Subject: Palletizing robots for the regional emergency stores

We run the national agency that keeps relief supplies. Our packing halls stack cartons and sacks on pallets by hand, and people are getting hurt. We want to tender for a floor-mounted, four-axis palletizing robot arm, 100 a year, for halls all over the country.

Each robot carries 100 kg including the gripper, with loads up to 800 x 600 mm. Its flange must reach every point from 1,300 to 2,400 mm from the turning axis and from 200 to 1,800 mm above the mounting face, and stay level throughout. It needs 300° of swing and 270° of turn at the flange. We count on six loads a minute with a quarter swing each way, four vertical strokes of 1 m and one second for the gripper. It should return to a position within 1 mm.

The base gets a floor spot of 800 x 800 mm; cables may leave it. Nothing behind the arm may sweep beyond 1,000 mm from the turning axis. Our trucks and floors allow 1,000 kg.

Our grippers have the ISO 9409-1-160-6-M10 pattern. They need twelve cores at 24 V and 6 bar air through a 6 mm hose. The halls supply 400 V three-phase, 8 kW continuous.

The halls are at 5 to 40 °C and full of cardboard dust, so the drives must be covered, and one person must be able to take the covers off without a hoist. If the power fails, the load must stay up. The robot must conform to ISO 10218-1.

We expect 20,000 running hours. Spares are tendered separately, so bearings and seals in the joints should be sizes that more than one maker sells.

## Design

**Where the weight goes**

The hard case is 100 kg at full radius, in a ten-second cycle with four vertical strokes. The flange has to cover 1.1 m outward and 1.6 m upward without tilting.

A column with a sliding horizontal beam is the simplest idea. Drawn in from 2.4 to 1.3 m, though, its beam sticks out 1.1 m behind, past the 1,000 mm limit. An ordinary jointed arm fits the space, but the payload alone puts 981 N x 2.4 m = 2.35 kN m on its shoulder. That means two more large reducers, whose bearings can't be bought separately.

I choose a pantograph worked by two short slides in the turret. The boom's foot moves horizontally and the rear link's foot vertically. The links are 1,250 mm from boom foot to elbow, 1,500 mm from elbow to wrist and 300 mm from elbow to rear pivot, with a coupler 250 mm above the rear link's foot. The wrist then moves six times the reach slide's travel and five times the lift slide's, the latter in the opposite sense. Each straight move needs one drive, and the payload's weight loads only the lift.

A ratio of four would need 1,600 / 3 = 533 mm of lift slide and a taller body. A ratio of eight would raise the payload's pull from 4.9 to 6.9 kN and magnify slide play eightfold. At six, I give the reach 250 mm and the lift 400 mm.

The payload pulls the lift carriage upward with 5 x 981 N = 4.9 kN. Balancing that with a weight takes 500 kg, which breaks the mass limit, so the motor and brake carry it.

**Four drives**

Lift: a 50 x 20 ball screw, driven 2:1 by a toothed belt. I estimate 11.8 kN at rest in the worst pose and 20 kN with 5 m/s² at the wrist; both are still to be tested. The 28.4 N m servo gives 28.4 x 2 x 2π / 0.020 x 0.87 = 15.5 kN continuously and 30 kN at peak. The continuous figure holds up to the motor's rated 1,500 rpm, or 250 mm/s at the slide; the last 50 mm/s are for short runs only. With 2.4 s of ramps in ten seconds, the effective force is about 14 kN.

Reach: a 40 x 10 screw, also 2:1. The estimate is 5.8 kN at rest and 16 kN in motion, against 10.4 kN rated and 20 kN peak.

Waist: I estimate 1,280 kg m² at full reach, of which the payload is 100 x 2.67² = 713. Reaching 110°/s in 0.7 s takes 1,280 x 2.74 = 3.5 kN m; the drive peaks at 4.5. Four such ramps in ten seconds average 3.5 x √0.28 = 1.85 kN m, against 2.04 rated. That margin, like the lift's, is about a tenth on estimated loads; both motors' torque has to be worked out with rotors and pulleys, and the ramps lengthened if it's too high. One hollow 81:1 cycloidal reducer carries the turret in its own main bearings, rated for 12 kN m of tilting; I expect 9.6 in motion. A separate slewing ring would be a second rigid bearing fighting the first.

Flange: an evenly loaded 800 x 600 mm layer of 100 kg has 8.3 kg m². Reaching 200°/s in 0.3 s takes 97 N m. The 80:1 planetary reducer gives 160.

A brake inside a slide's motor would let go if the belt broke, so the slides' brakes are keyed to the screws. The lift needs 11.8 kN x 0.020 / 2π = 38 N m from a brake of 70; the reach needs 9.2 from 20. A switch watches each slide's belt. The waist's brake sits in its motor, behind a belt that nothing watches; if that one breaks, only the end stop catches the turret. The brake must therefore act on the reducer's input, with 20 x 2 = 40 N m, and a switch must watch this belt too; room round the hollow shaft has to be found. If the lift belt breaks while the arm stands still, I expect the loaded flange to sink about 60 mm before the brake stops it.

**Frame, links and a level wrist**

Two upright S355 plates carry four size 35 rails, each pair 330 mm apart between centres. At 100 robots a year, cut and milled plate suits them. The far plate has milled lips that align its rails. Pieces that two dowels set to each other are squared and reamed together, then stay a set.

Boom and rear link are 180 mm square tubes with 5 mm walls and 15 mm cheeks. The rear link is the one that bends: 20 kN taken wholly across it, 250 mm below the coupler's pivot, gives 5 kN m and about 35 MPa in the cheeks. The forearm is a welded 5 mm box, up to 265 mm deep near the elbow and 140 mm at the wrist. With 122 kg at the wrist and 5 m/s², it sees about 15 MPa beside its cable hole. Hubs and forks are bored after welding, so weld distortion doesn't reach the bearings.

Six pivots use 50 mm shafts in pairs of 32010 tapered rollers, preloaded by shims, because the pantograph would show any play at the flange. The coupler's front end is the exception: it turns on the boom's foot shaft in a plain bronze bush with 0.05 mm of clearance, which the flange will show enlarged if the load on the bush reverses, by up to 0.44 mm of the 1 mm allowed. Two parallelograms of 22 mm tube keep the wrist level without a motor.

The base is sand-cast iron. The wrist housing is sand-cast aluminium and the yoke an investment casting. The cover is two thermoformed ABS halves, 4 mm thick, with draft on every wall so that they leave a single-sided tool.

**Stops, leads and putting it together**

The waist stops against polyurethane in the base. At full speed the arm brings ½ x 1,280 x 1.92² = 2.4 kJ. Polyurethane buffers end both slides. Boom and rear link would meet in the far top corner, so the controller holds the elbow below 134°, with a switch at 135° and a buffer at 136°.

Fourteen leads enter the base, rise through the hollow reducer and twist over 0.9 m. At 165° that is 183° a metre, against their 360° rating. An energy chain takes those for the arm to the reach carriage; the wrist's leads run on inside boom and forearm. The tool socket and air union sit on the wrist housing, which doesn't turn with the flange, so the gripper's own lead and hose must follow that turn.

The turret's frame is built on the bench and bolted to the reducer. Rails, screws and carriages follow, and each belt motor slides into its slack belt. Links, forearm and wrist are pinned on, then harness and cover. The four pivot bearing blocks at the feet have grease nipples.

**Against the brief**

The model that follows has none of the changes called for in this text yet; those to the waist, the dust protection, the rear reach buffers and the lift's bearing and nut hold up its release.

Payload: sized for 100 kg; to be proved by a load test. Working space: met. The flange covers 1,171 to 2,671 mm and heights of 28 to 2,028 mm. The elbow limit trims the far top corner, but 2,437 mm remains at full height. Swing 330°, flange 360°: met, as long as the gripper's lead and hose allow the turn. Level flange: met in geometry by the parallelograms, with the lower rod adjustable; the tilt under load is to be tested.

Cycle: two swings of 1.5 s, four strokes of 0.97 s and the gripper's second make 7.9 s; to be tested. Repeatability: to be tested.

Floor spot: met at 720 mm. Rear sweep: met at about 870 mm. Mass: my design figure is 800 kg, while adding up the pieces gives nearer 900; both meet the limit, but with its payload the robot may put about 1,000 kg on the floor, so the first one will be weighed. The changes add to that; above 1,000 kg, the frame's plates must be lightened. Gripper pattern, cores and air: met, with six M10 threads on a 160 mm circle, a twelve-pole socket for 30 V and a 6 mm union for 10 bar.

Power: lift and reach at full speed take 3.5 + 1.5 kW at the slides, and two swings in ten seconds add about 0.5 kW on average. Short peaks go above 8 kW; the continuous draw is to be tested, and so are the motors' temperatures in a hall at 40 °C, since there is no fan.

Covers: met for handling, at roughly 7 kg a half, but missed for dust. The wrist's motor stands in an open-topped housing outside the cover, and the slot for the links stays open. The bearings and guide blocks inside are sealed. The ball screws are bare, so each nut has wipers at both ends, and the screws need regular cleaning. A lid over the wrist's motor and a fabric gaiter from the slot's edge to the links must keep the dust off the drives; the gaiter's folds, the lid's room under the yoke and the motors' heat have to be checked. The vents stay open for cooling, so some cleaning remains. One screw of each half is reached through that slot, with the gaiter unhooked and the reach drawn back. Holding without power: the brakes have the margin; to be tested. ISO 10218-1: to be assessed.

Life, with the belts' side pull left out: at a 6.5 kN mean, the reach screw's bearing lasts (59 / 6.5)³ million turns, or 33,000 h at 22,400 turns an hour. That mean is a guess: 20,000 h allow 7.7 kN, and ramps at up to 16 kN may raise the mean above that. It has to be worked out stroke by stroke, and a larger bearing and nut fitted if it's higher. The lift's bearing reaches 20,000 h only if its mean force stays under 8.9 kN. Kept in the worst pose, with 11.8 kN loaded and about 7 empty, the mean is 10 kN and the life about 14,000 h: missed there, and to be tested over real stacking. The ramps, at up to 20 kN over 45 mm of each 200 mm stroke, raise that mean to about 12 kN and cut the life to about 8,000 h. The lift's screw needs a larger bearing and nut: 288 million turns take 12 x ∛288 = 79 kN, against 59 and 68. At the bottom of the stroke only some 30 mm lies between the two, so their room has to be checked. Reducers and pivots are to be tested too. Spares: met at the six arm pivots, with 32010 bearings and seals of 65 x 80 x 8 and 50 x 70 x 8 mm; missed at waist and flange, where the bearings come only inside the reducers. I ask the agency whether whole reducers may be tendered as spares there.

Some weak spots stay open. On a flat floor the flange can drive a gripper into the ground, so each cell needs its own lower limit, which the controller must demand before it runs. In a full-speed crash into the rear reach buffers, boom and forearm may touch at one lift height; those buffers, with their switch and limit, must move forward, where (1,300 - 1,171) / 6 = 21 mm of slide is spare. Several plate and cast pieces need their edges broken by hand before coating.

design.py (build123d, millimetres) builds the pieces and their assembly, and ends with product, the parts list, where each made piece names the folder of its shop programs. Its other words: bodies: what moves as one, the first standing still; joins: how the copies of a body hold; joints: a tree, each at 0 in the pose drawn; stops: copies that meet at the end of a range; loops: pins that close a linkage; couples: gears, screws, belts and cables; cables: drawn only; order: each copy with the way it comes from, and how far; show: about six seconds of the product at work; stands: false if it is held, hung or bolted down; mounted: what a wall, door or bench holds; carries: the load of its use; yearly: how many are made in a year; spec: the ratings, loads, sizes and flows of such a product; drives: what moves each axis; tools: tool points with their payload; tolerances: datums, sizes and fits that matter, by piece. Part 1 of 5:

FILE: design.py
"""Four-axis palletizing robot: two ball-screw slides work a 6:1 pantograph; payload 100 kg."""
import math
from functools import cache

from build123d import *


def sin(degrees):
    return math.sin(math.radians(degrees))


def cos(degrees):
    return math.cos(math.radians(degrees))


def tan(degrees):
    return math.tan(math.radians(degrees))


# ---- Pantograph
FOREARM, TAIL = 1500, 300  # elbow to wrist pivot, elbow to rear pivot
BOOM, KNEE = 1250, 250  # boom foot to elbow; rear link's foot to the coupler
LIFT_X, REACH_Z = 200, 750  # the lines on which the two feet travel
LEAN, DROOP = 21, 2
ALONG, BACK = Vector(sin(LEAN), 0, cos(LEAN)), Vector(cos(DROOP), 0, sin(DROOP))
LINK_FOOT = Vector(LIFT_X, 0, REACH_Z + TAIL * BACK.Z - KNEE * ALONG.Z)
KNEE_PIVOT = LINK_FOOT + ALONG * KNEE
BOOM_FOOT = KNEE_PIVOT - BACK * TAIL
ELBOW = BOOM_FOOT + ALONG * BOOM
REAR_PIVOT, WRIST = ELBOW + BACK * TAIL, ELBOW - BACK * FOREARM
LOWER_CRANK, UPPER_CRANK = (118, 122), (-140, 143)  # short sides of the two levelling parallelograms
WAIST_RANGE, REACH_RANGE, LIFT_RANGE, FLANGE_RANGE = (-165, 165), (-5, 245), (-65, 335), (-180, 180)
ELBOW_TRIP, ELBOW_STOP = 135, 136  # between boom and forearm: the switch, the buffer; at 141.4 degrees the links would meet

# ---- Screws and fits
PITCH = {3: 0.5, 4: 0.7, 5: 0.8, 6: 1, 8: 1.25, 10: 1.5, 12: 1.75, 16: 2}
CLEAR = {3: 3.4, 4: 4.5, 5: 5.5, 6: 6.6, 8: 9, 10: 11, 12: 13.5, 16: 17.5}
HEAD = {3: 5.5, 4: 7, 5: 8.5, 6: 10, 8: 13, 10: 16, 12: 18, 16: 24}  # ISO 4762
SINK = {6: (11, 6.5), 8: (15, 9), 10: (18, 11), 12: (20, 13), 16: (26, 17)}  # DIN 974 counterbores
DOWEL, DOWEL_LONG, DOWEL_IN = 10, 30, 12  # ISO 2338, and how far it stands proud
HEAVY_DOWEL, HEAVY_DOWEL_LONG = 16, 40
ZERO_PIN = 8  # a gauge pin through two reamed holes sets each encoder's zero: waist, reach, then lift, and flange
KEYS = {22: (6, 6, 3.5), 30: (8, 7, 4), 38: (10, 8, 5), 95: (25, 9, 5.5)}  # DIN 6885, shafts up to: width, height, depth in the shaft
LEAD_IN, SLIP, PRESS = 1, 0.03, 0.03
# The ball nuts float in their seats and on their bolts, which go in finger-tight. Each is drawn tight with its carriage run up to the fixed bearing;
# then the cross plate is shimmed and drawn tight with the reach carriage at the other end
NUT_FLOAT = 1  # on the diameter

# ---- Base
BASE_W, BASE_CLIP, BASE_H, RIM_H, RIM_W = 720, 70, 42, 52, 13
NECK_D, NECK_H, CAST_DRAFT, CAST_ROUND = 600, 120, 1.5, 4
CAVE_D, DECK_Z0, DECK_Z1, WELL_D, WELL_Y = 560, 70, 100, 574, 235
POCKET_W, POCKET_EDGE, POCKET_H = 410, 18, 28
ANCHOR_D, ANCHOR_SEAT, ANCHOR_AT = 22, 40, (262, 310)  # M20 floor anchors
ANCHOR_HOLES = [(i * a, j * b) for i in (-1, 1) for j in (-1, 1) for a, b in (ANCHOR_AT, ANCHOR_AT[::-1])]
PANEL_Y, PANEL_Z, PANEL_W, PANEL_H, PANEL_T = 315, 83, 330, 56, 4  # connector plate
PANEL_WINDOW, PANEL_SCREWS = (280, 40), [(x, y) for x in (-154, 154) for y in (-18, 18)]
THROAT_Y, THROAT_Z, RAMP = (190, 305), 106, ((180, 60), (250, 92))  # behind the window the leads dive under the deck
EARTH_AT, BOND_AT, LUG_T = [(205, 155), (205, 175)], [(90, 225), (-275, 200)], 1.5  # earth studs on the deck and on the turntable
LUG_X, LUG_BARREL = 9.5, (4, 7, 8)  # from the stud to the crimp, and its size
EARTH_WAY, EARTH_BUSH = (160, 165), (21, 25, 12, 2)  # the studs' leads and lugs pass the deck in a bush: bore, outside, length, flange
SOCKET_X, SOCKET_CUT, SOCKET_SCREWS = 68, (82, 35), [(x, y) for x in (-51.5, 51.5) for y in (-16, 16)]  # size 16B bulkhead housing

# ---- Waist: the cycloidal reducer's own main bearings carry the turret
GEAR_D, GEAR_TOP, GEAR_FLANGE, GEAR_FLANGE_T, GEAR_PCD, GEAR_BOLTS = 300, 160, 350, 25, 326, 16
OUTPUT_D, OUTPUT_TOP, OUTPUT_PCD, OUTPUT_BOLTS, OUTPUT_TAPPED, INPUT_D, INPUT_BORE = 270, 170, 240, 16, 26, 90, 74
TABLE_T, TABLE_SEAT, FOOT_SEAT = 25, 2, 1  # a register below for the reducer, four milled seats above for the frames
TABLE_Z = OUTPUT_TOP - TABLE_SEAT
TABLE_TOP = TABLE_Z + TABLE_T
TABLE_FRONT, TABLE_REAR, TABLE_TONGUE, TABLE_W, TABLE_D, TONGUE_W, TABLE_HOLE = -340, 435, 512, 440, 550, 180, 180
TABLE_WINDOWS, ACCESS_D, ACCESS_ANGLE = [(-275, 0, 80, 240), (270, 0, 80, 220)], 22, 202.5  # the access hole passes over each of the reducer's screws
TUBE_D, TUBE_WALL, TUBE_Z0, TUBE_PROUD, TUBE_BUSH = 70, 4, 85, 8, (56, 15, 3)
POST_D, POST_H = 26, 72
POST_TOP = TABLE_TOP + POST_H
BRIDGE_X, BRIDGE_T, BRIDGE_R = 160, 8, 52

# ---- Waist stop: at 167.5 degrees a lug under the turntable meets a pin, whose slider runs into one of two buffers in the base's trough.
# Loaded, at full reach and speed, the arm brings 2.4 kJ: 19 degrees of buffer and 70 kN. Radii, and degrees to each side
WAIST_STOP_R, STOP_STEM, STOP_PIN, STOP_GRIP = 231, (36, 55), (40, 48), 0.06
TROUGH, TROUGH_Z, TROUGH_WALL, TROUGH_STOCK = ((196, 264), 84, 11), 25, 12, 3  # floor and walls are milled, in one set-up with the cover's seat
SLIDER, SLIDER_H = ((203, 263.5), 20), 74.5  # 0.5 of play between milled faces; it is free by 4 toward the axis
WAIST_BUFFER, WAIST_BUFFER_H = ((219, 264), 32, 12), 75  # they bear on the trough's outer wall, and bulge inward
STOP_COVER, STOP_COVER_T, STOP_SLOT, SLIDER_EDGE = ((177, 285), 87), 12, ((207, 255), 27.5), 2
STOP_COVER_SCREWS = [(r * sin(way * a), -r * cos(a)) for r in (186, 275) for way in (-1, 1) for a in (7, 21, 45, 78)]
LUG_W, LUG_FOOT, LUG_NOSE, LUG_SCREWS, LUG_DOWELS = 40, (140, 18), (60, 45), (-15, 15), (-52, 52)
CAM_R, CAM_ANGLE, CAM, CAM_SCREWS = 190, 150, (20, 92, 60), [(0, -22), (0, 22)]  # the cam trips the waist's switch at 166 degrees either way
BARREL_D, BARREL_L, BARREL_NUT, BARREL_GAP = 12, 60, (17, 4), 3

# ---- Belts (HTD 8M, 30 wide, 2:1) and motors
BELT_PITCH, BELT_W, BELT_T, PULLEY_W, SMALL_TEETH, LARGE_TEETH = 8, 30, 2.6, 36, 24, 48
LONG_SPAN, SHORT_SPAN = 250.2, 173.3  # centres for belts of 792 and 640
# flange, flange thickness, length, pilot, bolt circle, screw, shaft, shaft length
WAIST_MOTOR, REACH_MOTOR = (130, 13, 290, 110, 145, 8, 22, 55), (130, 13, 194, 110, 145, 8, 22, 55)
LIFT_MOTOR, WRIST_MOTOR = (180, 18, 184, 114.3, 200, 12, 35, 79), (80, 8, 140, 70, 90, 6, 19, 35)
# each motor's two plugs (across, up), their size, and the way that the cables leave
WAIST_PLUGS, REACH_PLUGS = ([(0, 135), (0, 195)], 32, (0, -1, 0)), ([(-22, 105), (22, 165)], 32, (0, 0, 1))
LIFT_PLUGS, WRIST_PLUGS = ([(0, 90), (0, 155)], 36, (0, 1, 0)), ([(-10, 122), (10, 122)], 18, (0, 0, -1))
# The slides' brakes are keyed to the ball screws, so they hold without the belts: body, length, square flange, its thickness, bolt circle, screw, pilot, pilot's length, bore
REACH_BRAKE, LIFT_BRAKE, KEY_L = (96, 48, 100, 8, 116, 6, 47, 2, 18), (150, 27, 160, 10, 185, 8, 150, 25, 25), 28
MOUNT_T, MOUNT_W, MOUNT_Y, TENSION = 12, 228, (-65, 75), 6  # slotted motor plate
MOUNT_SLOTS = [(x, y) for x in (-95, 95) for y in (10, 55)]

# ---- Frame and guides
RAIL_Y, FRAME_T, FAR_FRAME_T, LIP_H = 165, 35, 40, 4  # the far rails and their runner blocks lie against milled lips
RAIL_W, RAIL_H, RAIL_PITCH, RAIL_END, RAIL_SINK = 34, 29, 80, 30, 12  # size 35 profile rail
RUNNER_W, RUNNER_L, RUNNER_H, RUNNER_GAP = 70, 112, 55, 7.5
RUNNER_HOLES = [(x, y) for x in (-25, 25) for y in (-25, 25)]
BLOCK_H, CARRIAGE_T, LIFT_CARRIAGE_T, CARRIAGE_W = 100, 25, 35, 416
WING_T, WING_Y = 45, 78  # the lift carriage is thicker round its slots and under its runner blocks
BEAM_Z, COLUMN_X, FOOT_Z = REACH_Z - BLOCK_H - CARRIAGE_T - RUNNER_H, LIFT_X + BLOCK_H - RUNNER_H, TABLE_TOP - FOOT_SEAT
FAR_FACE = RAIL_Y - FRAME_T / 2 + FAR_FRAME_T
FRAME_FRONT, FRAME_CHIN, COLUMN_FRONT, COLUMN_TOP = -416, 440, 155, 1086
ARCH_X, ARCH_Z, TOE_X, HEEL_X, HEEL_Z, STRUT_X = 135, 490, -245, 378, 245, -300
FOOT_SCREWS, FOOT_DOWELS, HEEL_SCREWS, HEEL_DOWEL, FRAME_TAPPED = (-225, -155, 155, 225), (-190, 190), (293, 355), 324, 30
REACH_RAIL_X, REACH_RAIL_L, LIFT_RAIL_Z, LIFT_RAIL_L = -412, 540, 290, 780
REACH_RAIL_HOLES, LIFT_RAIL_HOLES = range(RAIL_END, REACH_RAIL_L, RAIL_PITCH), range(RAIL_END, LIFT_RAIL_L, RAIL_PITCH)
# Past each end of a slide's range a switch trips at 2, and two buffers meet it at 3 to 4. They take 800 J in 18; the loaded arm brings 600 J at most
BUFFER, BUFFER_STUD = (50, 50, 10), 15  # diameter, length, thread
BUFFER_Z, FRONT_BUFFER_Y = REACH_Z - BLOCK_H - CARRIAGE_T / 2, 80
LIFT_BUFFER_X, LIFT_BUFFER_Y = LIFT_X + BLOCK_H + WING_T / 2, WING_Y + BUFFER[0] / 2
STOP_T, STOP_W, STOP_X, STOP_SCREWS = 55, 40, 168, (190, 228)
FRAME_CLAMPS, CLAMP_HOLE = [(-215, 260), (-350, 470), (200, 260), (200, 700), (200, 1000)], 7  # hold the plate while its edges are milled
# For transport both slides stand at 0 and the shroud is off. Four swivel hoist rings M16 go into the frames' outer faces;
# two slings on each side rise to a spreader of 700, which lies across the forearm 2500 above the floor and 70 behind the waist's axis
HOIST_HOLES = [(-310, 522), (190, 940)]
FRONT_T, FRONT_Z0, FRONT_CROWN, FRONT_SCREWS, FRONT_DOWEL = 30, 345, 606, (462, 526), 494
CROSS_X, CROSS_T, CROSS_SCREWS, CROSS_Z, CROSS_HORN, CROSS_SHIM = 8, 20, (502, 540), (490, 515), 28, 0.5
# Limit switches: flush barrels of 4 mm range look at the runner blocks' flanks from above the rails, and trip when the steel covers half the face.
# Two nuts set the gap, and slots in the bracket the place
REACH_SWITCHES, LIFT_SWITCHES, LIMIT_ABOVE, LIMIT_L, LIMIT_GAP = (-367, 87), (335, 1016), 38, 40, 2
LIMIT_W, LIMIT_TOE, LIMIT_WEB, LIMIT_OUT, LIMIT_SCREWS, LIMIT_SLOT = 40, -62, -36, 32.5, [(-53, -9), (-53, 9)], 8  # the bracket, from the barrel's axis
# Belt switches: each looks at the back of a free span from 11 mm and is blind beyond 30; no steel lies within 100 along its beam.
# Without the belt the brake is on within 80 ms, and the loaded flange sinks about 60
LIFT_BELT_SWITCH, REACH_BELT_SWITCH, BELT_SWITCH_LIFT = (505, 68), (81, 460), 20
SWITCH_W, SWITCH_NOSE, SWITCH_HOLES = 17, 20, [(0, -5), (0, 5)]
BOARD_AT, BOARD_W, BOARD_H, BOARD_T, BOARD_LIFT = (190, 440), 80, 148, 1.6, 10
BOARD_HOLES = [(x, y) for x in (-35, 35) for y in (-69, 69)]
BOARD_PLUGS, BOARD_TRUNK, PLUG_H, LEAD_Y = [(22, y) for y in range(-56, 57, 16)], (-24, 0), 7, -222

# ---- Harness
# Nothing grips it between the base's clamp and the turret's grommet: it twists over 0.9 m, under the deck, up the hollow shaft and through an arch
# The clamp stands on the connector plate, and comes out through the window with it; the arch pays out the 50 that this takes
COMB, COMB_SCREWS, COMB_SPACER, DIVE = (274, 26, 16), [(-131, 0), (131, 0)], 30, ((254, PANEL_Z), (214, 54), (180, 54))
BUNDLE_Z, BUNDLE_BEND, HARNESS_ARCH_Z, HARNESS_Y = 32, 50, 334, 240
HARNESS_X, HARNESS_Z, HARNESS_T, HARNESS_HOLE, HARNESS_SCREWS = (-45, 210), 315, 4, 62, [(155, 338), (195, 338)]
# each lead: its diameter, its place in the base's clamp, its radius and angle in the bundle, the height at which it leaves the bundle
LEADS = {"lift power": (13, 71, 19, -62, 270), "lift encoder": (7, -36, 19, 82, 288), "lift brake": (5, 31, 4.5, -60, 216),
         "waist power": (13, 86, 19, -14, 230), "waist encoder": (7, -75, 19, 146, 286), "reach power": (11, 57, 19, 46, 262),
         "reach encoder": (7, -101, 19, 176, 274), "reach brake": (5, 38, 4.5, 60, 254), "wrist power": (8, 46, 19, -96, 240),
         "wrist encoder": (7, -62, 19, -124, 262), "tool": (7, -88, 19, -152, 286), "air": (6, 0, 4.5, 180, 252),
         "switches": (8, -49, 19, 114, 274), "earth": (5, 100, 19, 16, 294)}
ARM_LEADS = {"earth": 5, "elbow switch": 4, **{name: LEADS[name][0] for name in ("wrist power", "wrist encoder", "tool", "air")}}
LANES = {name: 9.5 * (k - 2.5) for k, name in enumerate(ARM_LEADS)}  # side by side, from the energy chain to the wrist
CLAMP_L, CLAMP_W, CLAMP_H, CLAMP_HOLES = 16, 76, 14, [(0, -33), (0, 33)]
CHAIN_Y, CHAIN_R, CHAIN_FLOOR, CHAIN_END, CHAIN_BAND, CLAMP_X, LOOP_X, RISE_X = 250, 80, 5, 38, 6, -208, -21, -260
TRAY_X, TRAY_Y, TRAY_LIP, TRAY_T, TRAY_SCREWS = (-222, -5), 298, 50, 2, [(-180, 540), (-30, 540)]
TRAY_RIM, TRAY_NOSE, TRAY_LEDGE, TRAY_CORNER = 195, -312, 14, 15  # the tray's tall far wall stands behind the shroud's slot, and keeps the leads off the shroud
COUPLING_X, COUPLING_L, COUPLING_D = -190, 48, {"wrist power": 21, "wrist encoder": 16, "tool": 16, "air": 12}  # the arm's leads part here
ANGLE_T, ANGLE_W, ANGLE_PAST = 3, 84, 12  # bent brackets for the clamps on the reach carriage and in the wrist
CARRIAGE_CLAMP, CARRIAGE_ANGLE_SCREWS, WRIST_CLAMP = (-55, 58), [(-33, -13), (-33, 13)], (49, 50)

# ---- Both screws' fixed ends
# ZKLF30100, dynamic rating 59 kN: outside, width, inner ring, screws, bolt circle, thread; its seat's depth and the hole behind it
SUPPORT = (100, 38, 51, 8, 80, 8, 19, 62)
SCREW_NUT = (30, 52, 22)  # precision lock nut M30 x 1.5, 390 kN: thread, outside, height. It preloads the bearing, and two radial screws lock it

# ---- Reach slide: ball screw 40 x 10. At a mean of 6.5 kN and 22400 turns an hour, bearing and nut last over 33000 h
SCREW_Z, REACH_SCREW, REACH_LEAD = 538, (40, 30, 20), 10  # thread, bearing seat, pulley seat
REACH_NUT = (63, 70, 93, 70, 15, 78, 8, (-45, -15, 15, 45))  # DIN 69051-5, pattern 2: body, length, flange, across flats, flange thickness, bolt circle, screw, angles of the holes
REACH_SUPPORT = (*SUPPORT, 7)  # with the screw's neck up to the pulley
REACH_PLATE, REACH_NOTCH, REACH_RUNNERS = (-108, 107), 80, (-70, 50)
HOUSING_X, HOUSING_W, HOUSING_BELOW, HOUSING_ZERO = (-83, -23), 100, 50, 13
HOUSING_SCREWS, HOUSING_DOWELS = [(x, y) for x in (-68, -38) for y in (-31, 31)], [(-68, 0), (-38, 0)]
ANCHOR_BASE, ANCHOR_FOOT, ANCHOR_R, ANCHOR_BOLTS, ANCHOR_BOLT_Y = (-11, 104), (55, 20), 20, (2, 50), 183
OUTRIGGER_X, OUTRIGGER_W, OUTRIGGER_T, OUTRIGGER_Y = -70, 32, 12, (150, 185)
TAIL_BEARING, TAIL_COLLAR = (20, 47, 14), (26, 3)  # 6204, and the shoulder of its inner ring

# ---- Lift slide: ball screw 50 x 20
SCREW_X, SCREW_TOP, LIFT_SCREW, LIFT_LEAD = 412, 860, (50, 30, 25), 20
LIFT_NUT, LIFT_SUPPORT = (75, 112, 110, 85, 18, 93, 10, (-45, -15, 15, 45)), (*SUPPORT, 1)  # DIN 69051-5, pattern 2
LIFT_PLATE, LIFT_RUNNERS, LIFT_TONGUE = (-133, 170), (-85, 112), 72  # the plate's top stands 2 past the runner blocks' caps
LIFT_SLOT, SLOT_ROOT = -14, (11, 22)  # the slots are milled; the radii of their roots, toward the middle and toward the wing. They see 90 MPa at 20 kN
SHELF_Z, BRACKET_W, BRACKET_T, BRACKET_ROOT, SHELF_PAST = (-103, -41), 110, 25, 8, 52
BRACKET_SCREWS, BRACKET_DOWELS = [(z, y) for z in (0, 56) for y in (-40, 40)], [(28, -40), (28, 40)]
LIFT_DECK_T, LIFT_DECK_X, LIFT_MOTOR_X = 30, 276, 440  # the deck lies across both frames' heels, which take the screw's pull
LIFT_MOTOR_Y = math.sqrt(SHORT_SPAN**2 - (LIFT_MOTOR_X - SCREW_X) ** 2)

# ---- Pivots: two tapered roller bearings 32010 with seals in the inner part. The shaft ties the two caps together:
# it is pinned in the near one, and a screw draws it against the floor of the far one
SHAFT_D, BEARING_D, BEARING_W, SEAL_W, SHOULDER_D, HUB_D = 50, 80, 20, 8, 70, 100
CAP_D, CAP_T, CAP_PCD, CAP_SCREWS, SPIGOT_D, CAP_FLOOR = 100, 10, 82, 6, 65, 7
CHEEK_T, CHEEK_GAP, FORK, WRIST_FORK = 15, 2, 90, 80  # FORK: half the room between the cheeks
CAP_SEAT_D, CAP_SEAT = 104, 1.5  # faced after welding: the two seats of a fork lie the shaft's length apart within 0.05, whatever tube and plates measure
SEAT_T = CHEEK_T - CAP_SEAT
SPIGOT_PLAY, SHAFT_GAP, SHIM_D, SHIM_T = 0.1, 0.5, 62, 1  # DIN 988 shims, chosen to preload the bearings between the caps
CROSS_PIN, SHAFT_SCREW, SHAFT_SCREW_HEAD = (10, 60), (10, 25), 22.4  # ISO 2338; ISO 10642
SPIGOT_L = SEAT_T + CHEEK_GAP + SEAL_W - SHIM_T
HUB_WAIST = (70, 56, 76)  # outside, bore, length: the wrist's leads pass this hub with their plugs on, in a gap of 30
BLOCK_T, BLOCK_L, BLOCK_R, BLOCK_SCREWS, BLOCK_DOWELS = 45, 140, 55, (-50, 50), (-22, 22)
BLOCK_Y, SLOT_Y = FORK - CHEEK_GAP - BLOCK_T / 2, (FORK - CHEEK_GAP, 122)
NIPPLE_Z = -(BLOCK_T + BEARING_W) / 2  # between the bearing and the inner seal

# ---- Links
LINK_W, LINK_WALL, LINK_CORNER, LINK_TUBE, LINK_NECK = 180, 5, 10, 800, 225  # square tube, and its end under the top pivot
# cheeks: length from the pivot, and of the taper down to CHEEK_LAND
BOOM_HEAD, BOOM_HEEL, LINK_HEAD, LINK_HEEL, CHEEK_LAND = (335, 135), (400, 135), (280, 22), (745, 22), 4
CHEEK_ZERO = 70  # from the rear link's foot to its hole for the gauge pin
COUPLER_T, COUPLER_R, COUPLER_BELLY, BUSH_D = 30, (45, 62), 70, 60
# The elbow's buffer takes the loaded reach at full speed without help from the brake: 600 J in 11, at 140 degrees and 110 kN; 1080 J before the links meet
ELBOW_BUFFER, ELBOW_BUFFER_AT, ELBOW_SEAT_T, ELBOW_NOTCH, ELBOW_BAR = (100, 50, 12), (143, 30), 20, 130, (80, 35)  # on the coupler, and across the rear link
END_T, END_PLAY = 5, 0.2  # plates that close the tubes
BOOM_CABLE_AT, BOOM_STUD, ARM_STUD = (-40, 0), (-50, -60), (0, 50)
STRAP_SLEEVE = (5, 8, 6, 16)  # keeps the earth strap's bending away from its two crimps: bore, outside at foot and tip, length
# The strap is 250 long between its crimps, and stays slack with the elbow shut: its rise from the boom's lug, its bow over the end plate, its bends in diameters
STRAP_RISE, STRAP_BOW, STRAP_BEND = 45, [(68, 50), (68, 92), (60, 100)], 5
ELBOW_SWITCH_AT, ELBOW_FLAG = (210, -18), (30, 12)  # a limit switch on the coupler; a flag on the rear link's cheek passes its face, 1.6 a degree
ARM_W, ARM_T, ARM_ROUND = 150, 5, 4
ARM_TIP, ARM_HUMP, ARM_TAIL = (-FOREARM, 0, 70), (50, -55, 250), (TAIL, 0, 70)  # centres and radii of the outline
ARM_WRAP, ARM_LEG, ARM_SEAM, ARM_CABLE_X, ARM_CABLE_D = 55, 15, 1, -65, 70

# ---- Levelling
ROD_D, ROD_WALL, ROD_Y, ROD_SHORT, ROD_THREAD, ROD_TAPPED, ROD_STUD = 22, 4, 131.5, 42, 16, 32, 25
ROD_FINE = 1.5  # pitch at the triangle's end: a turn of the lower rod sets its length by 0.5
BALL_W, EYE_W, EYE_D, PIN_D, PIN_COLLAR, PIN_GRIP = 21, 15, 38, 16, (21, 3), 0.05  # rod end 16
FOOT_NUT, ROD_NUT = (24, 8), (22, 6)  # lock nuts: across flats, height. The two small ones pass the triangle's face however their corners stand
CLIP_GROOVE, CLIP_T, PIN_END = 12, 1.3, 2.5  # DIN 6799
TRIANGLE_T, TRIANGLE_Y = 20, ROD_Y + BALL_W / 2 + PIN_COLLAR[1]
TRIANGLE_CORNERS = [(0, 0, 66), (*LOWER_CRANK, 31), (-170, 152, 28)]
WINDOW_CORNERS = [(64, 101, 12), (-78, 106, 12), (-78, 96, 12), (-42, 65, 12), (0, 0, -60), (28, 72, 12), (56, 88, 12)]
TRUNNION_COLLAR, TRUNNION_BEARING, TRIANGLE_LIP, LOCKNUT_T, COVER_T = 38, (30, 62, 23.8), 3, 7, 17  # bearing 3206

# ---- Wrist (from its pivot)
WRIST_X, WRIST_R, WRIST_WALL, WRIST_Z0, WRIST_FLOOR = -140, 76, 12, -84, -60
WRIST_KNUCKLE, EAR_R, NOTCH_Z, WRIST_FLARE, EAR_Y, EAR_PAD = 59, 27, 32, (-62, -82), 85, 40
NOTCH_LIP, NOTCH_ARCH = 54, (62, 143)  # the notch ends in a blunt lip
AIR_AT, AIR_D, AIR_SEAT = (-140, 88), 10, 20
TOOL_SOCKET_AT, TOOL_SOCKET_Y, TOOL_SOCKET_D, TOOL_SOCKET_SEAT = (-84, 75), 88, 16, 22
FLANGE_ZERO = (55, 65)
PLANET_D, PLANET_FLANGE, PLANET_FLANGE_T, PLANET_PCD, PLANET_BOLTS, PLANET_TOP = 110, 150, 17, 132, 8, -20
PLANET_OUT, PLANET_OUT_D, PLANET_OUT_PCD, PLANET_OUT_BOLTS, PLANET_PILOT = -107, 100, 70, 6, 4
DISC_D, DISC_T, DISC_Z, DISC_NECK, DISC_ROUND = 245, 21, -162, 126, 3
TOOL_PCD, TOOL_BOLTS, TOOL_RECESS = 160, 6, (100, 8)  # ISO 9409-1-160-6-M10
YOKE_Y, YOKE_R, YOKE_Z, YOKE_BRIDGE_Z, YOKE_END, YOKE_BRIDGE, YOKE_SOCKET = (86, 110), 32, (-22, 26), 8, 108, 42, 15
YOKE_PIN, YOKE_BUSH, YOKE_HEAD, YOKE_PLAY, YOKE_THREAD, YOKE_KEY = 22, (25, 20), 30, 0.2, (16, 20), 10

# ---- Shroud: two formed halves
SHROUD_SIDE, SHROUD_EDGE, SHROUD_ROUND, SHROUD_WALL, SHROUD_SEAM = 345, 280, 36, 4, 0.5
KEEL_Z, BAND_Z, ROOF_Z, NOSE_X, STERN_X, NOSE_BEVEL, STERN_BEVEL = 138, (324, 600), 1166, -522, 574, 152, 98
NOSE_DRAFT, STERN_DRAFT, KEEL_DRAFT = 3, 8, 1.5
BACK_FOOT, BACK_TOP, BROW_X, BROW_R = (STERN_X, 790), (496, ROOF_Z), 160, 5000
# corners of the side view: x, z; draft and bevel of the wall that follows. The brow, from the roof down to the nose, is arched
SHROUD_CORNERS = [
    (-386, KEEL_Z, KEEL_DRAFT, BAND_Z[0] - KEEL_Z), (482, KEEL_Z, STERN_DRAFT, 98), (STERN_X, BAND_Z[0], STERN_DRAFT, STERN_BEVEL), (*BACK_FOOT, NOSE_DRAFT, 88),
    (*BACK_TOP, NOSE_DRAFT, 122), (BROW_X, ROOF_Z, NOSE_DRAFT, 112), (NOSE_X, BAND_Z[1], NOSE_DRAFT, NOSE_BEVEL), (NOSE_X, BAND_Z[0], NOSE_DRAFT, 130)]
GROOVES, GROOVE_Z, GROOVE_PITCH, GROOVE_DEEP, GROOVE_END = 4, 370, 62, 12, 152
GROOVE_LIP = 20  # a radius that the hot sheet follows
ARM_SLOT, ARM_SLOT_Z, ROD_SLOT, ROD_SLOT_X = 120, (622, 940), 160, (-297, 288)
SIDE_VENT, SIDE_VENT_X, SIDE_VENT_Z, SIDE_VENT_PITCH, SIDE_VENTS, VENT_ROUND = (315, 29), 35, 208, 46, 3, 4.5
NOSE_VENT, NOSE_VENT_Z, CHIN_VENT_S, NOSE_VENT_PITCH, CHIN_VENT_PITCH, NOSE_VENTS = (55, 18), 367, 45, 37, 43, 4
KEEL_OPENING = 512
GROMMET_D, GROMMET_HOLE, GROMMET_T, FERRULE_D, FERRULE_T, STANDOFF_H = 18, 10, 3, 7.6, 1, 25
KEEL_SCREWS = [(x, 205) for x in (-320, 412)]
STAY_T, STAY_W, STAY_TAB, STAY_HOLE, STAY_THREAD = 4, 35, 109, 91, 6
BOSS_D, BOSS_LEAD, BOSS_Y, BOSS_Z = 30, 3, 100, 565  # a boss inside each half's nose slides onto the front plate and is screwed to it
INSERT_THREAD, INSERT_D, INSERT_L, INSERT_DEEP = 6, 7, 12, 14  # heat-set insert M6, and the depth of its hole

UP, DOWN = (Align.CENTER, Align.CENTER, Align.MIN), (Align.CENTER, Align.CENTER, Align.MAX)
X, Y, Z = Vector(1, 0, 0), Vector(0, 1, 0), Vector(0, 0, 1)


# ================================================================ Features

def at(origin, z=Z, x=None):
    """A place with its own z, and x, along the given ways."""
    return Plane(origin, x_dir=x or (Y if abs(Vector(z).X) > 0.9 else X), z_dir=z).location


def spots(points, z=0):
    return [Pos(x, y, z) for x, y in points]


def ring(pcd, count, start=0):
    return [(pcd / 2 * cos(start + 360 * k / count), pcd / 2 * sin(start + 360 * k / count)) for k in range(count)]


def tangent(a, b):
    """The outward normal, in degrees, of the straight from one circle (x, y, r) of an outline to the next."""
    dx, dy = b[0] - a[0], b[1] - a[1]
    return math.degrees(math.atan2(dy, dx) - math.acos((a[2] - b[2]) / math.hypot(dx, dy)))


def on_circle(circle, angle, less=0):
    return circle[0] + (circle[2] - less) * cos(angle), circle[1] + (circle[2] - less) * sin(angle)


def wrap(*circles):
    """The face that a band wraps anticlockwise round circles (x, y, r); r is 0 at a sharp corner, negative in a hollow."""
    normals, edges = [tangent(a, b) for a, b in zip(circles, circles[1:] + circles[:1])], []
    for k, circle in enumerate(circles):
        a, b = normals[k - 1], normals[k]
        turn = (b - a) % 360 if circle[2] > 0 else -((a - b) % 360)
        if circle[2]:
            edges.append(Edge.make_three_point_arc(*(on_circle(circle, a + turn * f) for f in (0, 0.5, 1))))
        edges.append(Edge.make_line(on_circle(circle, b), on_circle(circles[(k + 1) % len(circles)], b)))
    return Face(Wire(edges))


def rounded(*corners):
    """A polygon (x, y, r) with its corners rounded."""
    face = Face(Wire.make_polygon([c[:2] for c in corners]))
    for x, y, r in corners:
        if r:
            face = face.fillet_2d(r, [face.vertices().sort_by_distance((x, y, 0))[0]])
    return face if face.normal_at().Z > 0 else -face


def sector(radii, half, corner=0):
    """Part of a ring, so many degrees to each side of -y."""
    inner, outer = (Edge.make_circle(r, start_angle=270 - half, end_angle=270 + half) for r in radii)
    face = Face(Wire([outer, Edge.make_line(outer @ 1, inner @ 1), inner, Edge.make_line(inner @ 0, outer @ 0)]))
    return face.fillet_2d(corner, face.vertices()) if corner else face


def hole(d, depth):
    Cylinder(d / 2, depth, align=DOWN, mode=Mode.SUBTRACT)


def tapped(d, depth):
    """A blind thread, with its core hole three pitches deeper."""
    hole(d, depth)
    hole(round(d - PITCH[d] + 0.01, 1), depth + 3 * PITCH[d])


def sunk(d, depth, deeper=0):
    """A counterbored hole for a socket screw."""
    hole(CLEAR[d], depth)
    hole(SINK[d][0], SINK[d][1] + deeper)


def seat(d, depth, lead=LEAD_IN):
    """A bore with a lead-in."""
    hole(d, depth)
    Cone(d / 2, d / 2 + lead, lead, align=DOWN, mode=Mode.SUBTRACT)


def turned(corners):
    """Half a section (r, z) in the plane XZ; a third number chamfers that corner."""
    face = Face(Wire.make_polygon([c[:2] for c in corners]))
    for r, z, *size in corners:
        if size:
            face = face.chamfer_2d(size[0], size[0], [face.vertices().sort_by_distance((r, z, 0))[0]])
    return Plane.XZ * face


def level(part, z):
    """The edges that lie in a plane across z."""
    return [e for e in part.edges() if e.bounding_box().size.Z < 0.001 and abs(e.center().Z - z) < 0.001]


def nut_holes(nut):
    return [(way * nut[5] / 2 * sin(a), way * nut[5] / 2 * cos(a)) for way in (1, -1) for a in nut[7]]


def corner_holes(motor):
    """The four screws of a motor's or a brake's square flange."""
    return ring(motor[4], 4, 45)


def support_holes(support):
    return ring(support[4], support[3], 45)


def support_seat(support, thickness):
    """The pocket of a screw-drive bearing, with the threads in its floor."""
    seat(support[0] + 0.02, support[6])
    hole(support[7], thickness)
    with Locations(support_holes(support)):
        hole(support[5], thickness)


def cap_seat():
    """The face, bore and threads that a pivot's cap takes in a cheek."""
    hole(CAP_SEAT_D, CAP_SEAT)
    with Locations((0, 0, -CAP_SEAT)):
        seat(SPIGOT_D, SEAT_T, 0.5)
        with Locations(CAP_HOLES):
            hole(6, SEAT_T)


def on_frames(*places):
    """Points on the middle lines of both frames."""
    return [(x, way * RAIL_Y) for way in (-1, 1) for x in places]


CAM_AT, BARREL_AT = ring(2 * CAM_R, 2, CAM_ANGLE)
WAIST_CAM = Location((*CAM_AT, DECK_Z1), CAM_ANGLE)
REACH_ZERO_X, LIFT_ZERO = BOOM_FOOT.X + HOUSING_X[0] + HOUSING_ZERO, LINK_FOOT + ALONG * CHEEK_ZERO
CAP_HOLES = ring(CAP_PCD, CAP_SCREWS, 30)
WAIST_POSTS = [(x, y - LONG_SPAN) for x, y in MOUNT_SLOTS]
BRIDGE_POSTS = [(-BRIDGE_X, 0), (BRIDGE_X, 0)]
REACH_MOTOR_Z = SCREW_Z - SHORT_SPAN


# ================================================================ Base and frame

def octagon(inset):
    half, clip = BASE_W / 2 - inset, BASE_CLIP - inset * (2 - math.sqrt(2))
    corners = [(half, half - clip), (half - clip, half)]
    return rounded(*[(x * cos(a) - y * sin(a), x * sin(a) + y * cos(a), CAST_ROUND + 2) for a in range(0, 360, 90) for x, y in corners])


def base_casting(stock=0):
    """Plate with its rim, neck, connector lug and the stop's trough, hollow from below; stock lies under the foot and on the lug."""
    with BuildPart() as p:
        extrude(Pos(0, 0, -stock) * octagon(-stock * tan(CAST_DRAFT)), RIM_H + stock, taper=CAST_DRAFT)
        extrude(Pos(0, 0, RIM_H) * octagon(RIM_W), BASE_H - RIM_H, taper=10, mode=Mode.SUBTRACT)
        with BuildSketch(Plane.XY.offset(BASE_H)) as neck:
            Circle(NECK_D / 2)
            with Locations((0, PANEL_Y + 3)):
                Rectangle(PANEL_W + 24, 120, align=(Align.CENTER, Align.MAX))
            fillet(neck.vertices().filter_by(lambda v: v.Y > 1), 12)
        extrude(amount=NECK_H - BASE_H, taper=CAST_DRAFT)
        for z in (BASE_H, RIM_H, NECK_H):
            fillet(level(p.part, z), CAST_ROUND - 1)
        with BuildPart(mode=Mode.SUBTRACT) as cave:
            with Locations((0, 0, -stock)):
                Cone(CAVE_D / 2 + stock * tan(2), CAVE_D / 2 - DECK_Z0 * tan(2), DECK_Z0 + stock, rotation=(0, 0, -90), align=UP)
            floor = TROUGH_Z - TROUGH_WALL
            with BuildPart(mode=Mode.SUBTRACT) as boss:
                extrude(Pos(0, 0, DECK_Z0) * sector((TROUGH[0][0] - TROUGH_WALL, NECK_D / 2), 90, 12), floor - DECK_Z0, taper=2)
                fillet(level(boss.part, floor), CAST_ROUND)
            fillet(level(cave.part, DECK_Z0), 2 * CAST_ROUND)
        with BuildPart(mode=Mode.SUBTRACT) as trough:
            (inner, outer), half, _ = TROUGH
            cored = sector((inner + TROUGH_STOCK, outer - TROUGH_STOCK), half - math.degrees(TROUGH_STOCK / inner))
            extrude(Pos(0, 0, NECK_H) * cored, TROUGH_Z + TROUGH_STOCK - NECK_H)
            draft(trough.faces().group_by(Axis.Z)[1], Plane.XY.offset(NECK_H), -CAST_DRAFT)
            fillet(trough.edges().filter_by(lambda e: e.center().Z < NECK_H - 1), CAST_ROUND + 1)
        with BuildPart(mode=Mode.SUBTRACT) as throat:
            more = stock * tan(2)
            with BuildSketch(Plane.XY.offset(-stock)):
                with Locations((0, sum(THROAT_Y) / 2)):
                    RectangleRounded(PANEL_WINDOW[0] + 14 + 2 * more, THROAT_Y[1] - THROAT_Y[0] + 2 * more, 12 + more)
            extrude(amount=THROAT_Z + stock, taper=2)
            with BuildSketch(Plane.YZ):
                Polygon(*RAMP, (RAMP[1][0] + 2, NECK_H), (RAMP[0][0], NECK_H), align=None)
            extrude(amount=PANEL_W, both=True, mode=Mode.SUBTRACT)
            fillet(throat.edges().filter_by(lambda e: e.bounding_box().min.Z > RAMP[0][1]), CAST_ROUND)
        with BuildPart(mode=Mode.PRIVATE) as pocket:
            with BuildSketch() as arch:
                with Locations((0, BASE_W / 2 - POCKET_EDGE)):
                    Rectangle(POCKET_W, 150, align=(Align.CENTER, Align.MAX))
                Circle(NECK_D / 2, mode=Mode.SUBTRACT)
                fillet(arch.vertices(), 14)
            extrude(amount=POCKET_H, taper=2)
            fillet(level(pocket.part, POCKET_H), CAST_ROUND)
            if stock:
                extrude(arch.sketch, -stock, taper=-2)
        with Locations(*(Rot(0, 0, a) for a in (90, 180, 270))):
            add(pocket.part, mode=Mode.SUBTRACT)
        fillet(ShapeList(level(p.part, floor)).sort_by_distance((0, -CAVE_D / 2, floor))[:1], CAST_ROUND / 2)
    return p.part


PANEL = at((0, PANEL_Y, PANEL_Z), Y, -X)


def connector_recess(stock=0):
    """Takes the flat for the connector plate off the lug, and opens the window behind it."""
    with BuildPart() as p:
        with Locations(PANEL * Pos(0, -PANEL_H / 2 - 2, stock)):
            Box(PANEL_W + 60, PANEL_H + 24, 10, align=(Align.CENTER, Align.MIN, Align.MIN))
        with BuildSketch(Plane(PANEL).offset(stock)):
            RectangleRounded(*PANEL_WINDOW, 5.5)
        extrude(amount=-20)
    return p.part


def well(inset=0):
    """The plan of the neck's recess; its flat leaves a roof over the connectors."""
    with BuildSketch(mode=Mode.PRIVATE) as plan:
        Circle(WELL_D / 2 - inset)
        split(bisect_by=Plane.XZ.offset(inset - WELL_Y))
        fillet(plan.vertices().group_by(Axis.Y)[-1], 30)
    return plan.face()


def make_base():
    deck = DECK_Z1 - DECK_Z0
    with BuildPart() as p:
        add(base_casting())
        extrude(Pos(0, 0, DECK_Z1) * well(), NECK_H - DECK_Z1, mode=Mode.SUBTRACT)
        extrude(Pos(0, 0, TROUGH_Z) * sector(*TROUGH), DECK_Z1 - TROUGH_Z, dir=Z, mode=Mode.SUBTRACT)
        with Locations((0, 0, DECK_Z1)):
            seat(GEAR_D + 0.05, deck)
            with Locations(ring(GEAR_PCD, GEAR_BOLTS)):
                hole(12, deck)
            with Locations(STOP_COVER_SCREWS):
                tapped(10, 21)
            with Locations(EARTH_AT):
                tapped(8, 16)
            with Locations(EARTH_WAY):
                hole(EARTH_BUSH[1], deck)
        with Locations(WAIST_CAM):
            seat(DOWEL, DOWEL_LONG - DOWEL_IN, 0.5)
            with Locations(CAM_SCREWS):
                hole(8, deck)
        with Locations(*spots(ANCHOR_HOLES, BASE_H)):
            hole(ANCHOR_D, BASE_H)
            hole(ANCHOR_SEAT, 1.5)
        add(connector_recess(), mode=Mode.SUBTRACT)
        with Locations(PANEL), Locations(PANEL_SCREWS):
            tapped(5, 12)
    return p.part


def make_connector_plate():
    with BuildPart() as p:
        with BuildSketch():
            RectangleRounded(PANEL_W, PANEL_H, 4)
            with Locations((-SOCKET_X, 0), (SOCKET_X, 0)):
                RectangleRounded(*SOCKET_CUT, 2, mode=Mode.SUBTRACT)
                with Locations(SOCKET_SCREWS):
                    Circle(2, mode=Mode.SUBTRACT)
            with Locations(PANEL_SCREWS):
                Circle(CLEAR[5] / 2, mode=Mode.SUBTRACT)
            with Locations(COMB_SCREWS):
                Circle(3, mode=Mode.SUBTRACT)
            Circle(AIR_D / 2 + 0.25, mode=Mode.SUBTRACT)
        extrude(amount=PANEL_T)
    return p.part


def foot_seats():
    """The plans of the four seats that the frames stand on."""
    return [rounded((x0 - 6, y - 28, 7), (x1 + 6, y - 28, 7), (x1 + 6, y + 28, 7), (x0 - 6, y + 28, 7)) for x0, x1 in ((TOE_X, -ARCH_X), (ARCH_X, HEEL_X)) for y in (-RAIL_Y, RAIL_Y)]


def make_turntable():
    with BuildPart() as p:
        with BuildSketch() as plan:
            with Locations((TABLE_FRONT, 0)):
                Rectangle(TABLE_REAR - TABLE_FRONT, TABLE_W, align=(Align.MIN, Align.CENTER))
                Rectangle(TABLE_TONGUE - TABLE_FRONT, TONGUE_W, align=(Align.MIN, Align.CENTER))
            Circle(TABLE_D / 2)
            fillet(plan.vertices().filter_by(lambda v: abs(v.Y) > 1), 15)
            for x, y, w, h in TABLE_WINDOWS:
                with Locations((x, y)):
                    RectangleRounded(w, h, 20, mode=Mode.SUBTRACT)
        extrude(amount=TABLE_T)
        extrude([Pos(0, 0, TABLE_T) * plan for plan in foot_seats()], -FOOT_SEAT, mode=Mode.SUBTRACT)
        with Locations((0, 0, TABLE_T - FOOT_SEAT)):
            with Locations(on_frames(*FOOT_SCREWS)):
                hole(CLEAR[16], TABLE_T)
            with Locations(on_frames(*HEEL_SCREWS)):
                hole(16, TABLE_T)
            with Locations(on_frames(*FOOT_DOWELS)):
                seat(HEAVY_DOWEL, TABLE_T, 0.5)
        with Locations((0, 0, TABLE_T)):
            hole(TABLE_HOLE, TABLE_T)
            with Locations(ring(OUTPUT_PCD, OUTPUT_BOLTS)):
                hole(CLEAR[12], TABLE_T)
            with Locations(ring(GEAR_PCD, 1, ACCESS_ANGLE)):
                hole(ACCESS_D, TABLE_T)
            with Locations([(x, WAIST_STOP_R) for x in LUG_SCREWS]):
                hole(CLEAR[16], TABLE_T)
            with Locations([(x, WAIST_STOP_R) for x in LUG_DOWELS]):
                seat(HEAVY_DOWEL, TABLE_T, 0.5)
            with Locations(CAM_AT):
                seat(ZERO_PIN, TABLE_T, 0.5)
            with Locations(BOND_AT):
                tapped(8, 16)
            with Locations(WAIST_POSTS, BRIDGE_POSTS, [BARREL_AT]):
                hole(12, TABLE_T)
            with Locations(LIFT_BELT_SWITCH), Locations(SWITCH_HOLES):
                tapped(3, 10)
        with Locations(at((0, 0, 0), -Z)):
            seat(OUTPUT_D + 0.05, TABLE_SEAT, 0.5)
            with Locations([(x, way * y) for x, y in KEEL_SCREWS for way in (-1, 1)]):
                tapped(6, 13)
            with Locations((SCREW_X, 0)):
                seat(LIFT_BRAKE[6] + 0.1, TABLE_T)
                with Locations(corner_holes(LIFT_BRAKE)):
                    tapped(LIFT_BRAKE[5], 18)
    return p.part


def make_stop_pin():
    """Pressed into the slider up to its shoulder."""
    stem, (d, long) = (STOP_STEM[0] + STOP_GRIP) / 2, STOP_PIN
    with BuildPart() as p:
        revolve(turned([(0, -STOP_STEM[1]), (stem, -STOP_STEM[1], LEAD_IN), (stem, 0), (d / 2, 0), (d / 2, long, LEAD_IN), (0, long)]), Axis.Z)
    return p.part


def make_stop_slider():
    """Lies in the base's trough between the two buffers."""
    with BuildPart() as p:
        extrude(sector(*SLIDER, 2 * SLIDER_EDGE), SLIDER_H)
        chamfer(level(p.part, 0), SLIDER_EDGE)
        with Locations((0, -WAIST_STOP_R, SLIDER_H)):
            seat(STOP_STEM[0], STOP_STEM[1] + 2, 0.5)
    return p.part


def make_stop_cover():
    """Keeps slider and buffers in the trough; the pin runs in its slot."""
    with BuildPart() as p:
        with BuildSketch():
            add(sector(*STOP_COVER, 8))
            add(sector(*STOP_SLOT, 16), mode=Mode.SUBTRACT)
            with Locations(STOP_COVER_SCREWS):
                Circle(CLEAR[10] / 2, mode=Mode.SUBTRACT)
        extrude(amount=STOP_COVER_T)
    return p.part

def make_stop_lug():
    """Screwed and dowelled under the turntable, which lies on y = 0."""
    (foot, low), (nose, high) = LUG_FOOT, LUG_NOSE
    side = [(foot / 2, 0, 0), (foot / 2, -low, 3), (nose / 2, -low, 3), (nose / 2, -high, 3)]
    with BuildPart() as p:
        extrude(rounded(*side, *((-x, y, r) for x, y, r in side[::-1])), LUG_W)
        with Locations(*(at((x, 0, LUG_W / 2), Y) for x in LUG_SCREWS)):
            tapped(16, FRAME_TAPPED)
        with Locations(*(at((x, 0, LUG_W / 2), Y) for x in LUG_DOWELS)):
            seat(HEAVY_DOWEL, low, 0.5)
    return p.part


def make_waist_cam():
    """Dowelled to the base; the gauge pin drops into its top."""
    with BuildPart() as p:
        Box(*CAM, align=UP)
        with Locations((0, 0, CAM[2])):
            seat(ZERO_PIN, 15, 0.5)
            with Locations(CAM_SCREWS):
                sunk(8, CAM[2])
        with Locations(at((0, 0, 0), -Z)):
            seat(DOWEL, DOWEL_IN + 3, 0.5)
    return p.part


def frame_outline():
    """A portal with the reach rail on its beam, the lift rail behind its column, and a heel for the lift's deck."""
    return rounded((TOE_X, FOOT_Z, 0), (-ARCH_X, FOOT_Z, 0), (-ARCH_X, FOOT_Z + 50, 60), (STRUT_X, FRAME_CHIN, 25), (STRUT_X, ARCH_Z, 20),
                   (ARCH_X, ARCH_Z, 40), (ARCH_X, FOOT_Z, 0), (HEEL_X, FOOT_Z, 0), (HEEL_X, HEEL_Z, 0), (COLUMN_X, HEEL_Z, 25),
                   (COLUMN_X, COLUMN_TOP, 0), (COLUMN_FRONT, COLUMN_TOP, 0), (COLUMN_FRONT, BEAM_Z, 20),
                   (FRAME_FRONT, BEAM_Z, 0), (FRAME_FRONT, FRAME_CHIN, 0), (TOE_X, FOOT_Z + 45, 10))


def rail_lips():
    """Side views of the two lips, which run out in ramps."""
    end, foot, ramp = REACH_RAIL_X + REACH_RAIL_L, LIFT_RAIL_Z, 4 * LIP_H
    return [rounded((FRAME_FRONT, BEAM_Z, 0), (end, BEAM_Z, 0), (end - ramp, BEAM_Z + LIP_H, 0), (FRAME_FRONT, BEAM_Z + LIP_H, 0)),
            rounded((COLUMN_X, COLUMN_TOP, 0), (COLUMN_X, foot, 0), (COLUMN_X + LIP_H, foot + ramp, 0), (COLUMN_X + LIP_H, COLUMN_TOP, 0))]


LIMIT_PLACES = [*(Location((x, BEAM_Z + LIMIT_ABOVE, FRAME_T), 90) for x in REACH_SWITCHES), *(Pos(COLUMN_X + LIMIT_ABOVE, z, FRAME_T) for z in LIFT_SWITCHES)]


def side_frame(near):
    thick = FRAME_T if near else FAR_FRAME_T
    middle = thick - FRAME_T / 2

    def outside(points):
        return [at((x, z, thick), Z) if near else at((x, z, 0), -Z) for x, z in points]

    with BuildPart() as p:
        extrude(frame_outline(), thick)
        with Locations(*spots(FRAME_CLAMPS, thick)):
            hole(CLAMP_HOLE, thick)
        with Locations(outside(HOIST_HOLES)):
            hole(16, thick)
        with Locations(*(at((REACH_RAIL_X + s, BEAM_Z, middle), Y) for s in REACH_RAIL_HOLES),
                       *(at((COLUMN_X, LIFT_RAIL_Z + s, middle), X) for s in LIFT_RAIL_HOLES)):
            tapped(8, 16)
        with Locations(*(at((x, COLUMN_TOP, middle), Y) for x in STOP_SCREWS), *(at((x, FOOT_Z, middle), -Y) for x in FOOT_SCREWS),
                       *(at((FRAME_FRONT, z, middle), -X) for z in FRONT_SCREWS)):
            tapped(16, FRAME_TAPPED)
        with Locations(*(at((x, HEEL_Z, middle), Y) for x in HEEL_SCREWS)):
            hole(CLEAR[16], HEEL_Z - FOOT_Z)
        with Locations(*(at((x, FOOT_Z, middle), -Y) for x in FOOT_DOWELS)):
            seat(HEAVY_DOWEL, HEAVY_DOWEL_LONG / 2 + 3, 0.5)
        with Locations(at((HEEL_DOWEL, HEEL_Z, middle), Y), at((FRAME_FRONT, FRONT_DOWEL, middle), -X)):
            seat(DOWEL, DOWEL_IN + 3, 0.5)
        with Locations(at((COLUMN_FRONT, BUFFER_Z, middle), -X)):
            tapped(BUFFER[2], BUFFER_STUD + 3)
        with Locations(outside((CROSS_X, z) for z in CROSS_SCREWS)):
            sunk(8, thick, thick - FRAME_T)
        if near:
            with Locations(*LIMIT_PLACES), Locations(LIMIT_SCREWS):
                tapped(5, 8)
            with Locations(outside([BOARD_AT])), Locations(BOARD_HOLES):
                tapped(3, 10)
            with Locations(outside([(REACH_ZERO_X, SCREW_Z), (LIFT_ZERO.X, LIFT_ZERO.Z)])):
                seat(ZERO_PIN, thick, 0.5)
        else:
            extrude(rail_lips(), middle - RAIL_W / 2)
            with Locations(outside(TRAY_SCREWS + HARNESS_SCREWS)):
                tapped(6, 13)
    return p.part


def make_near_frame():
    return side_frame(True)


def make_far_frame():
    return side_frame(False)


def make_front_plate():
    """Screwed and dowelled to the two beams; it carries the reach screw's fixed bearing, its motor, two buffers and the shroud's nose."""
    half, gap, top, ear, r = RAIL_Y + FRAME_T / 2, REACH_MOTOR[0] / 2 + 5, FRONT_CROWN, FRONT_BUFFER_Y, BUFFER[0] / 2
    side = [(gap, REACH_MOTOR_Z + gap + TENSION, 10), (gap, FRONT_Z0, 5), (118, FRONT_Z0, 10), (half, FRAME_CHIN, 0), (half, BEAM_Z - 20, 10),
            (ear + r + 20, BEAM_Z, 10), (ear + r, BUFFER_Z + r, 20), (ear - r, BUFFER_Z + r, 20), (ear - r - 10, top, 10)]
    with BuildPart() as p:
        extrude(rounded(*side, *((-y, z, r) for y, z, r in side[::-1])), FRONT_T)
        with Locations(at((0, SCREW_Z, 0), -Z)):
            support_seat(REACH_SUPPORT, FRONT_T)
        with Locations((0, 0, FRONT_T)):
            with Locations((0, REACH_MOTOR_Z)), Locations(MOUNT_SLOTS):
                hole(12, FRONT_T)
            with Locations((-ear, BUFFER_Z), (ear, BUFFER_Z)):
                hole(BUFFER[2], FRONT_T)
            with Locations([(y, z) for z, y in on_frames(*FRONT_SCREWS)]):
                hole(CLEAR[16], FRONT_T)
            with Locations([(y, z) for z, y in on_frames(FRONT_DOWEL)]):
                seat(DOWEL, FRONT_T, 0.5)
            with Locations((-BOSS_Y, BOSS_Z), (BOSS_Y, BOSS_Z)):
                hole(CLEAR[INSERT_THREAD], FRONT_T)
            with Locations(REACH_BELT_SWITCH), Locations(SWITCH_HOLES):
                tapped(3, 10)
    return p.part


def make_cross_plate():
    """Shimmed between the beams, where the screw centres it; its bore takes the reach screw's floating bearing and the brake's pilot, and the rear link's cheeks dip in beside it."""
    half, (low, dip), high = RAIL_Y - FRAME_T / 2 - CROSS_SHIM, CROSS_Z, CROSS_SCREWS[1] + 12
    side = [(half, low, 0), (half, high, 0), (half - CROSS_HORN, high, 0), (half - CROSS_HORN - 8, dip + 8, -8), (60, dip + 8, -8), (42, SCREW_Z + 42, 10)]
    with BuildPart() as p:
        extrude(wrap(*side, *((-y, z, r) for y, z, r in side[::-1])), CROSS_T)
        with Locations((0, SCREW_Z, CROSS_T)):
            seat(TAIL_BEARING[1] + 0.02, CROSS_T)
            with Locations(corner_holes(REACH_BRAKE)):
                hole(REACH_BRAKE[5], CROSS_T)
        with Locations(*(at((way * half, z, CROSS_T / 2), X * way) for way in (-1, 1) for z in CROSS_SCREWS)):
            tapped(8, 18)
    return p.part


def make_stop_plate():
    with BuildPart() as p:
        with Locations((STOP_X, 0)):
            Box(LIFT_BUFFER_X + BUFFER[0] / 2 - STOP_X, STOP_W, STOP_T, align=(Align.MIN, Align.CENTER, Align.MIN))
        with Locations([(x, 0, STOP_T) for x in STOP_SCREWS]):
            hole(CLEAR[16], STOP_T)
        with Locations(at((LIFT_BUFFER_X, 0, 0), -Z)):
            tapped(BUFFER[2], BUFFER_STUD + 3)
    return p.part


def make_post():
    bore = CLEAR[12] / 2
    with BuildPart() as p:
        revolve(turned([(bore, 0), (POST_D / 2, 0, 0.5), (POST_D / 2, POST_H, 0.5), (bore, POST_H)]), Axis.Z)
    return p.part


def make_motor_plate():
    """Takes a 130 motor flange; its slots tension the belt."""
    with BuildPart() as p:
        with BuildSketch():
            with Locations((0, MOUNT_Y[0])):
                RectangleRounded(MOUNT_W, MOUNT_Y[1] - MOUNT_Y[0], 10, align=(Align.CENTER, Align.MIN))
            with Locations(MOUNT_SLOTS):
                SlotCenterToCenter(TENSION, CLEAR[12], rotation=90, mode=Mode.SUBTRACT)
        extrude(amount=MOUNT_T)
        with Locations((0, 0, MOUNT_T)):
            seat(WAIST_MOTOR[3] + 0.05, MOUNT_T)
            with Locations(corner_holes(WAIST_MOTOR)):
                hole(8, MOUNT_T)
    return p.part


def make_tube_bridge():
    with BuildPart() as p:
        extrude(wrap((-BRIDGE_X, 0, 18), (0, 0, BRIDGE_R), (BRIDGE_X, 0, 18), (0, 0, BRIDGE_R)), BRIDGE_T)
        with Locations((0, 0, BRIDGE_T)):
            hole(TUBE_D + 0.4, BRIDGE_T)
            with Locations(BRIDGE_POSTS):
                hole(CLEAR[12], BRIDGE_T)
    return p.part


TUBE_L = POST_TOP + BRIDGE_T + TUBE_PROUD - TUBE_Z0


def make_hollow_shaft():
    """Keeps the harness off the reducer's fast input."""
    r, bore = TUBE_D / 2, TUBE_D / 2 - TUBE_WALL
    with BuildPart() as p:
        revolve(turned([(bore, 0, 2), (r, 0, 0.5), (r, TUBE_L, 0.5), (bore, TUBE_L, 2)]), Axis.Z)
    return p.part


def make_lift_deck():
    """Screwed and dowelled to both frames; it carries the lift screw's bearing, its motor and two buffers."""
    x0, near, half, rear = LIFT_DECK_X, -RAIL_Y - FRAME_T / 2, LIFT_MOTOR[0] / 2, SCREW_X + 62
    left, right, front, far = LIFT_MOTOR_X - half, LIFT_MOTOR_X + half, LIFT_MOTOR_Y - half, LIFT_MOTOR_Y + half
    with BuildPart() as p:
        with BuildSketch():
            add(rounded((x0, near, 8), (HEEL_X, near, 8), (rear, -40, 30), (rear, front, 15), (right, front, 20), (right, far, 20), (left, far, 15), (x0, FAR_FACE, 15)))
            with Locations((LIFT_MOTOR_X, LIFT_MOTOR_Y)):
                SlotCenterToCenter(TENSION, LIFT_MOTOR[3] + 0.3, rotation=90, mode=Mode.SUBTRACT)
                with Locations(corner_holes(LIFT_MOTOR)):
                    SlotCenterToCenter(TENSION, CLEAR[12], rotation=90, mode=Mode.SUBTRACT)
        extrude(amount=LIFT_DECK_T)
        with Locations((0, 0, LIFT_DECK_T)):
            with Locations((SCREW_X, 0)):
                support_seat(LIFT_SUPPORT, LIFT_DECK_T)
            with Locations(on_frames(*HEEL_SCREWS)):
                sunk(16, LIFT_DECK_T)
            with Locations(on_frames(HEEL_DOWEL)):
                seat(DOWEL, LIFT_DECK_T, 0.5)
            with Locations((LIFT_BUFFER_X, -LIFT_BUFFER_Y), (LIFT_BUFFER_X, LIFT_BUFFER_Y)):
                hole(BUFFER[2], LIFT_DECK_T)
    return p.part


def folded(points, thickness, radius):
    """The section of a bent strip, whose middle line runs through the points."""
    with BuildLine(mode=Mode.PRIVATE) as line:
        FilletPolyline(*points, radius=radius + thickness / 2)
    left, right = (line.wire().offset_2d(thickness / 2, side=s, closed=False) for s in (Side.LEFT, Side.RIGHT))
    ends = [[w @ 0, w @ 1] for w in (left, right)]
    caps = [Edge.make_line(a, min(ends[1], key=lambda b: (a - b).length)) for a in ends[0]]
    return Face(Wire([*left.edges(), *right.edges(), *caps]))


TRAY_Z = REACH_Z - BLOCK_H + OUTRIGGER_T - 2 * CHAIN_R
TRAY_LINE = [(FAR_FACE + TRAY_T / 2, TRAY_Z + TRAY_LIP), (FAR_FACE + TRAY_T / 2, TRAY_Z - TRAY_T / 2),
             (TRAY_Y + TRAY_T / 2, TRAY_Z - TRAY_T / 2), (TRAY_Y + TRAY_T / 2, TRAY_Z + TRAY_RIM)]
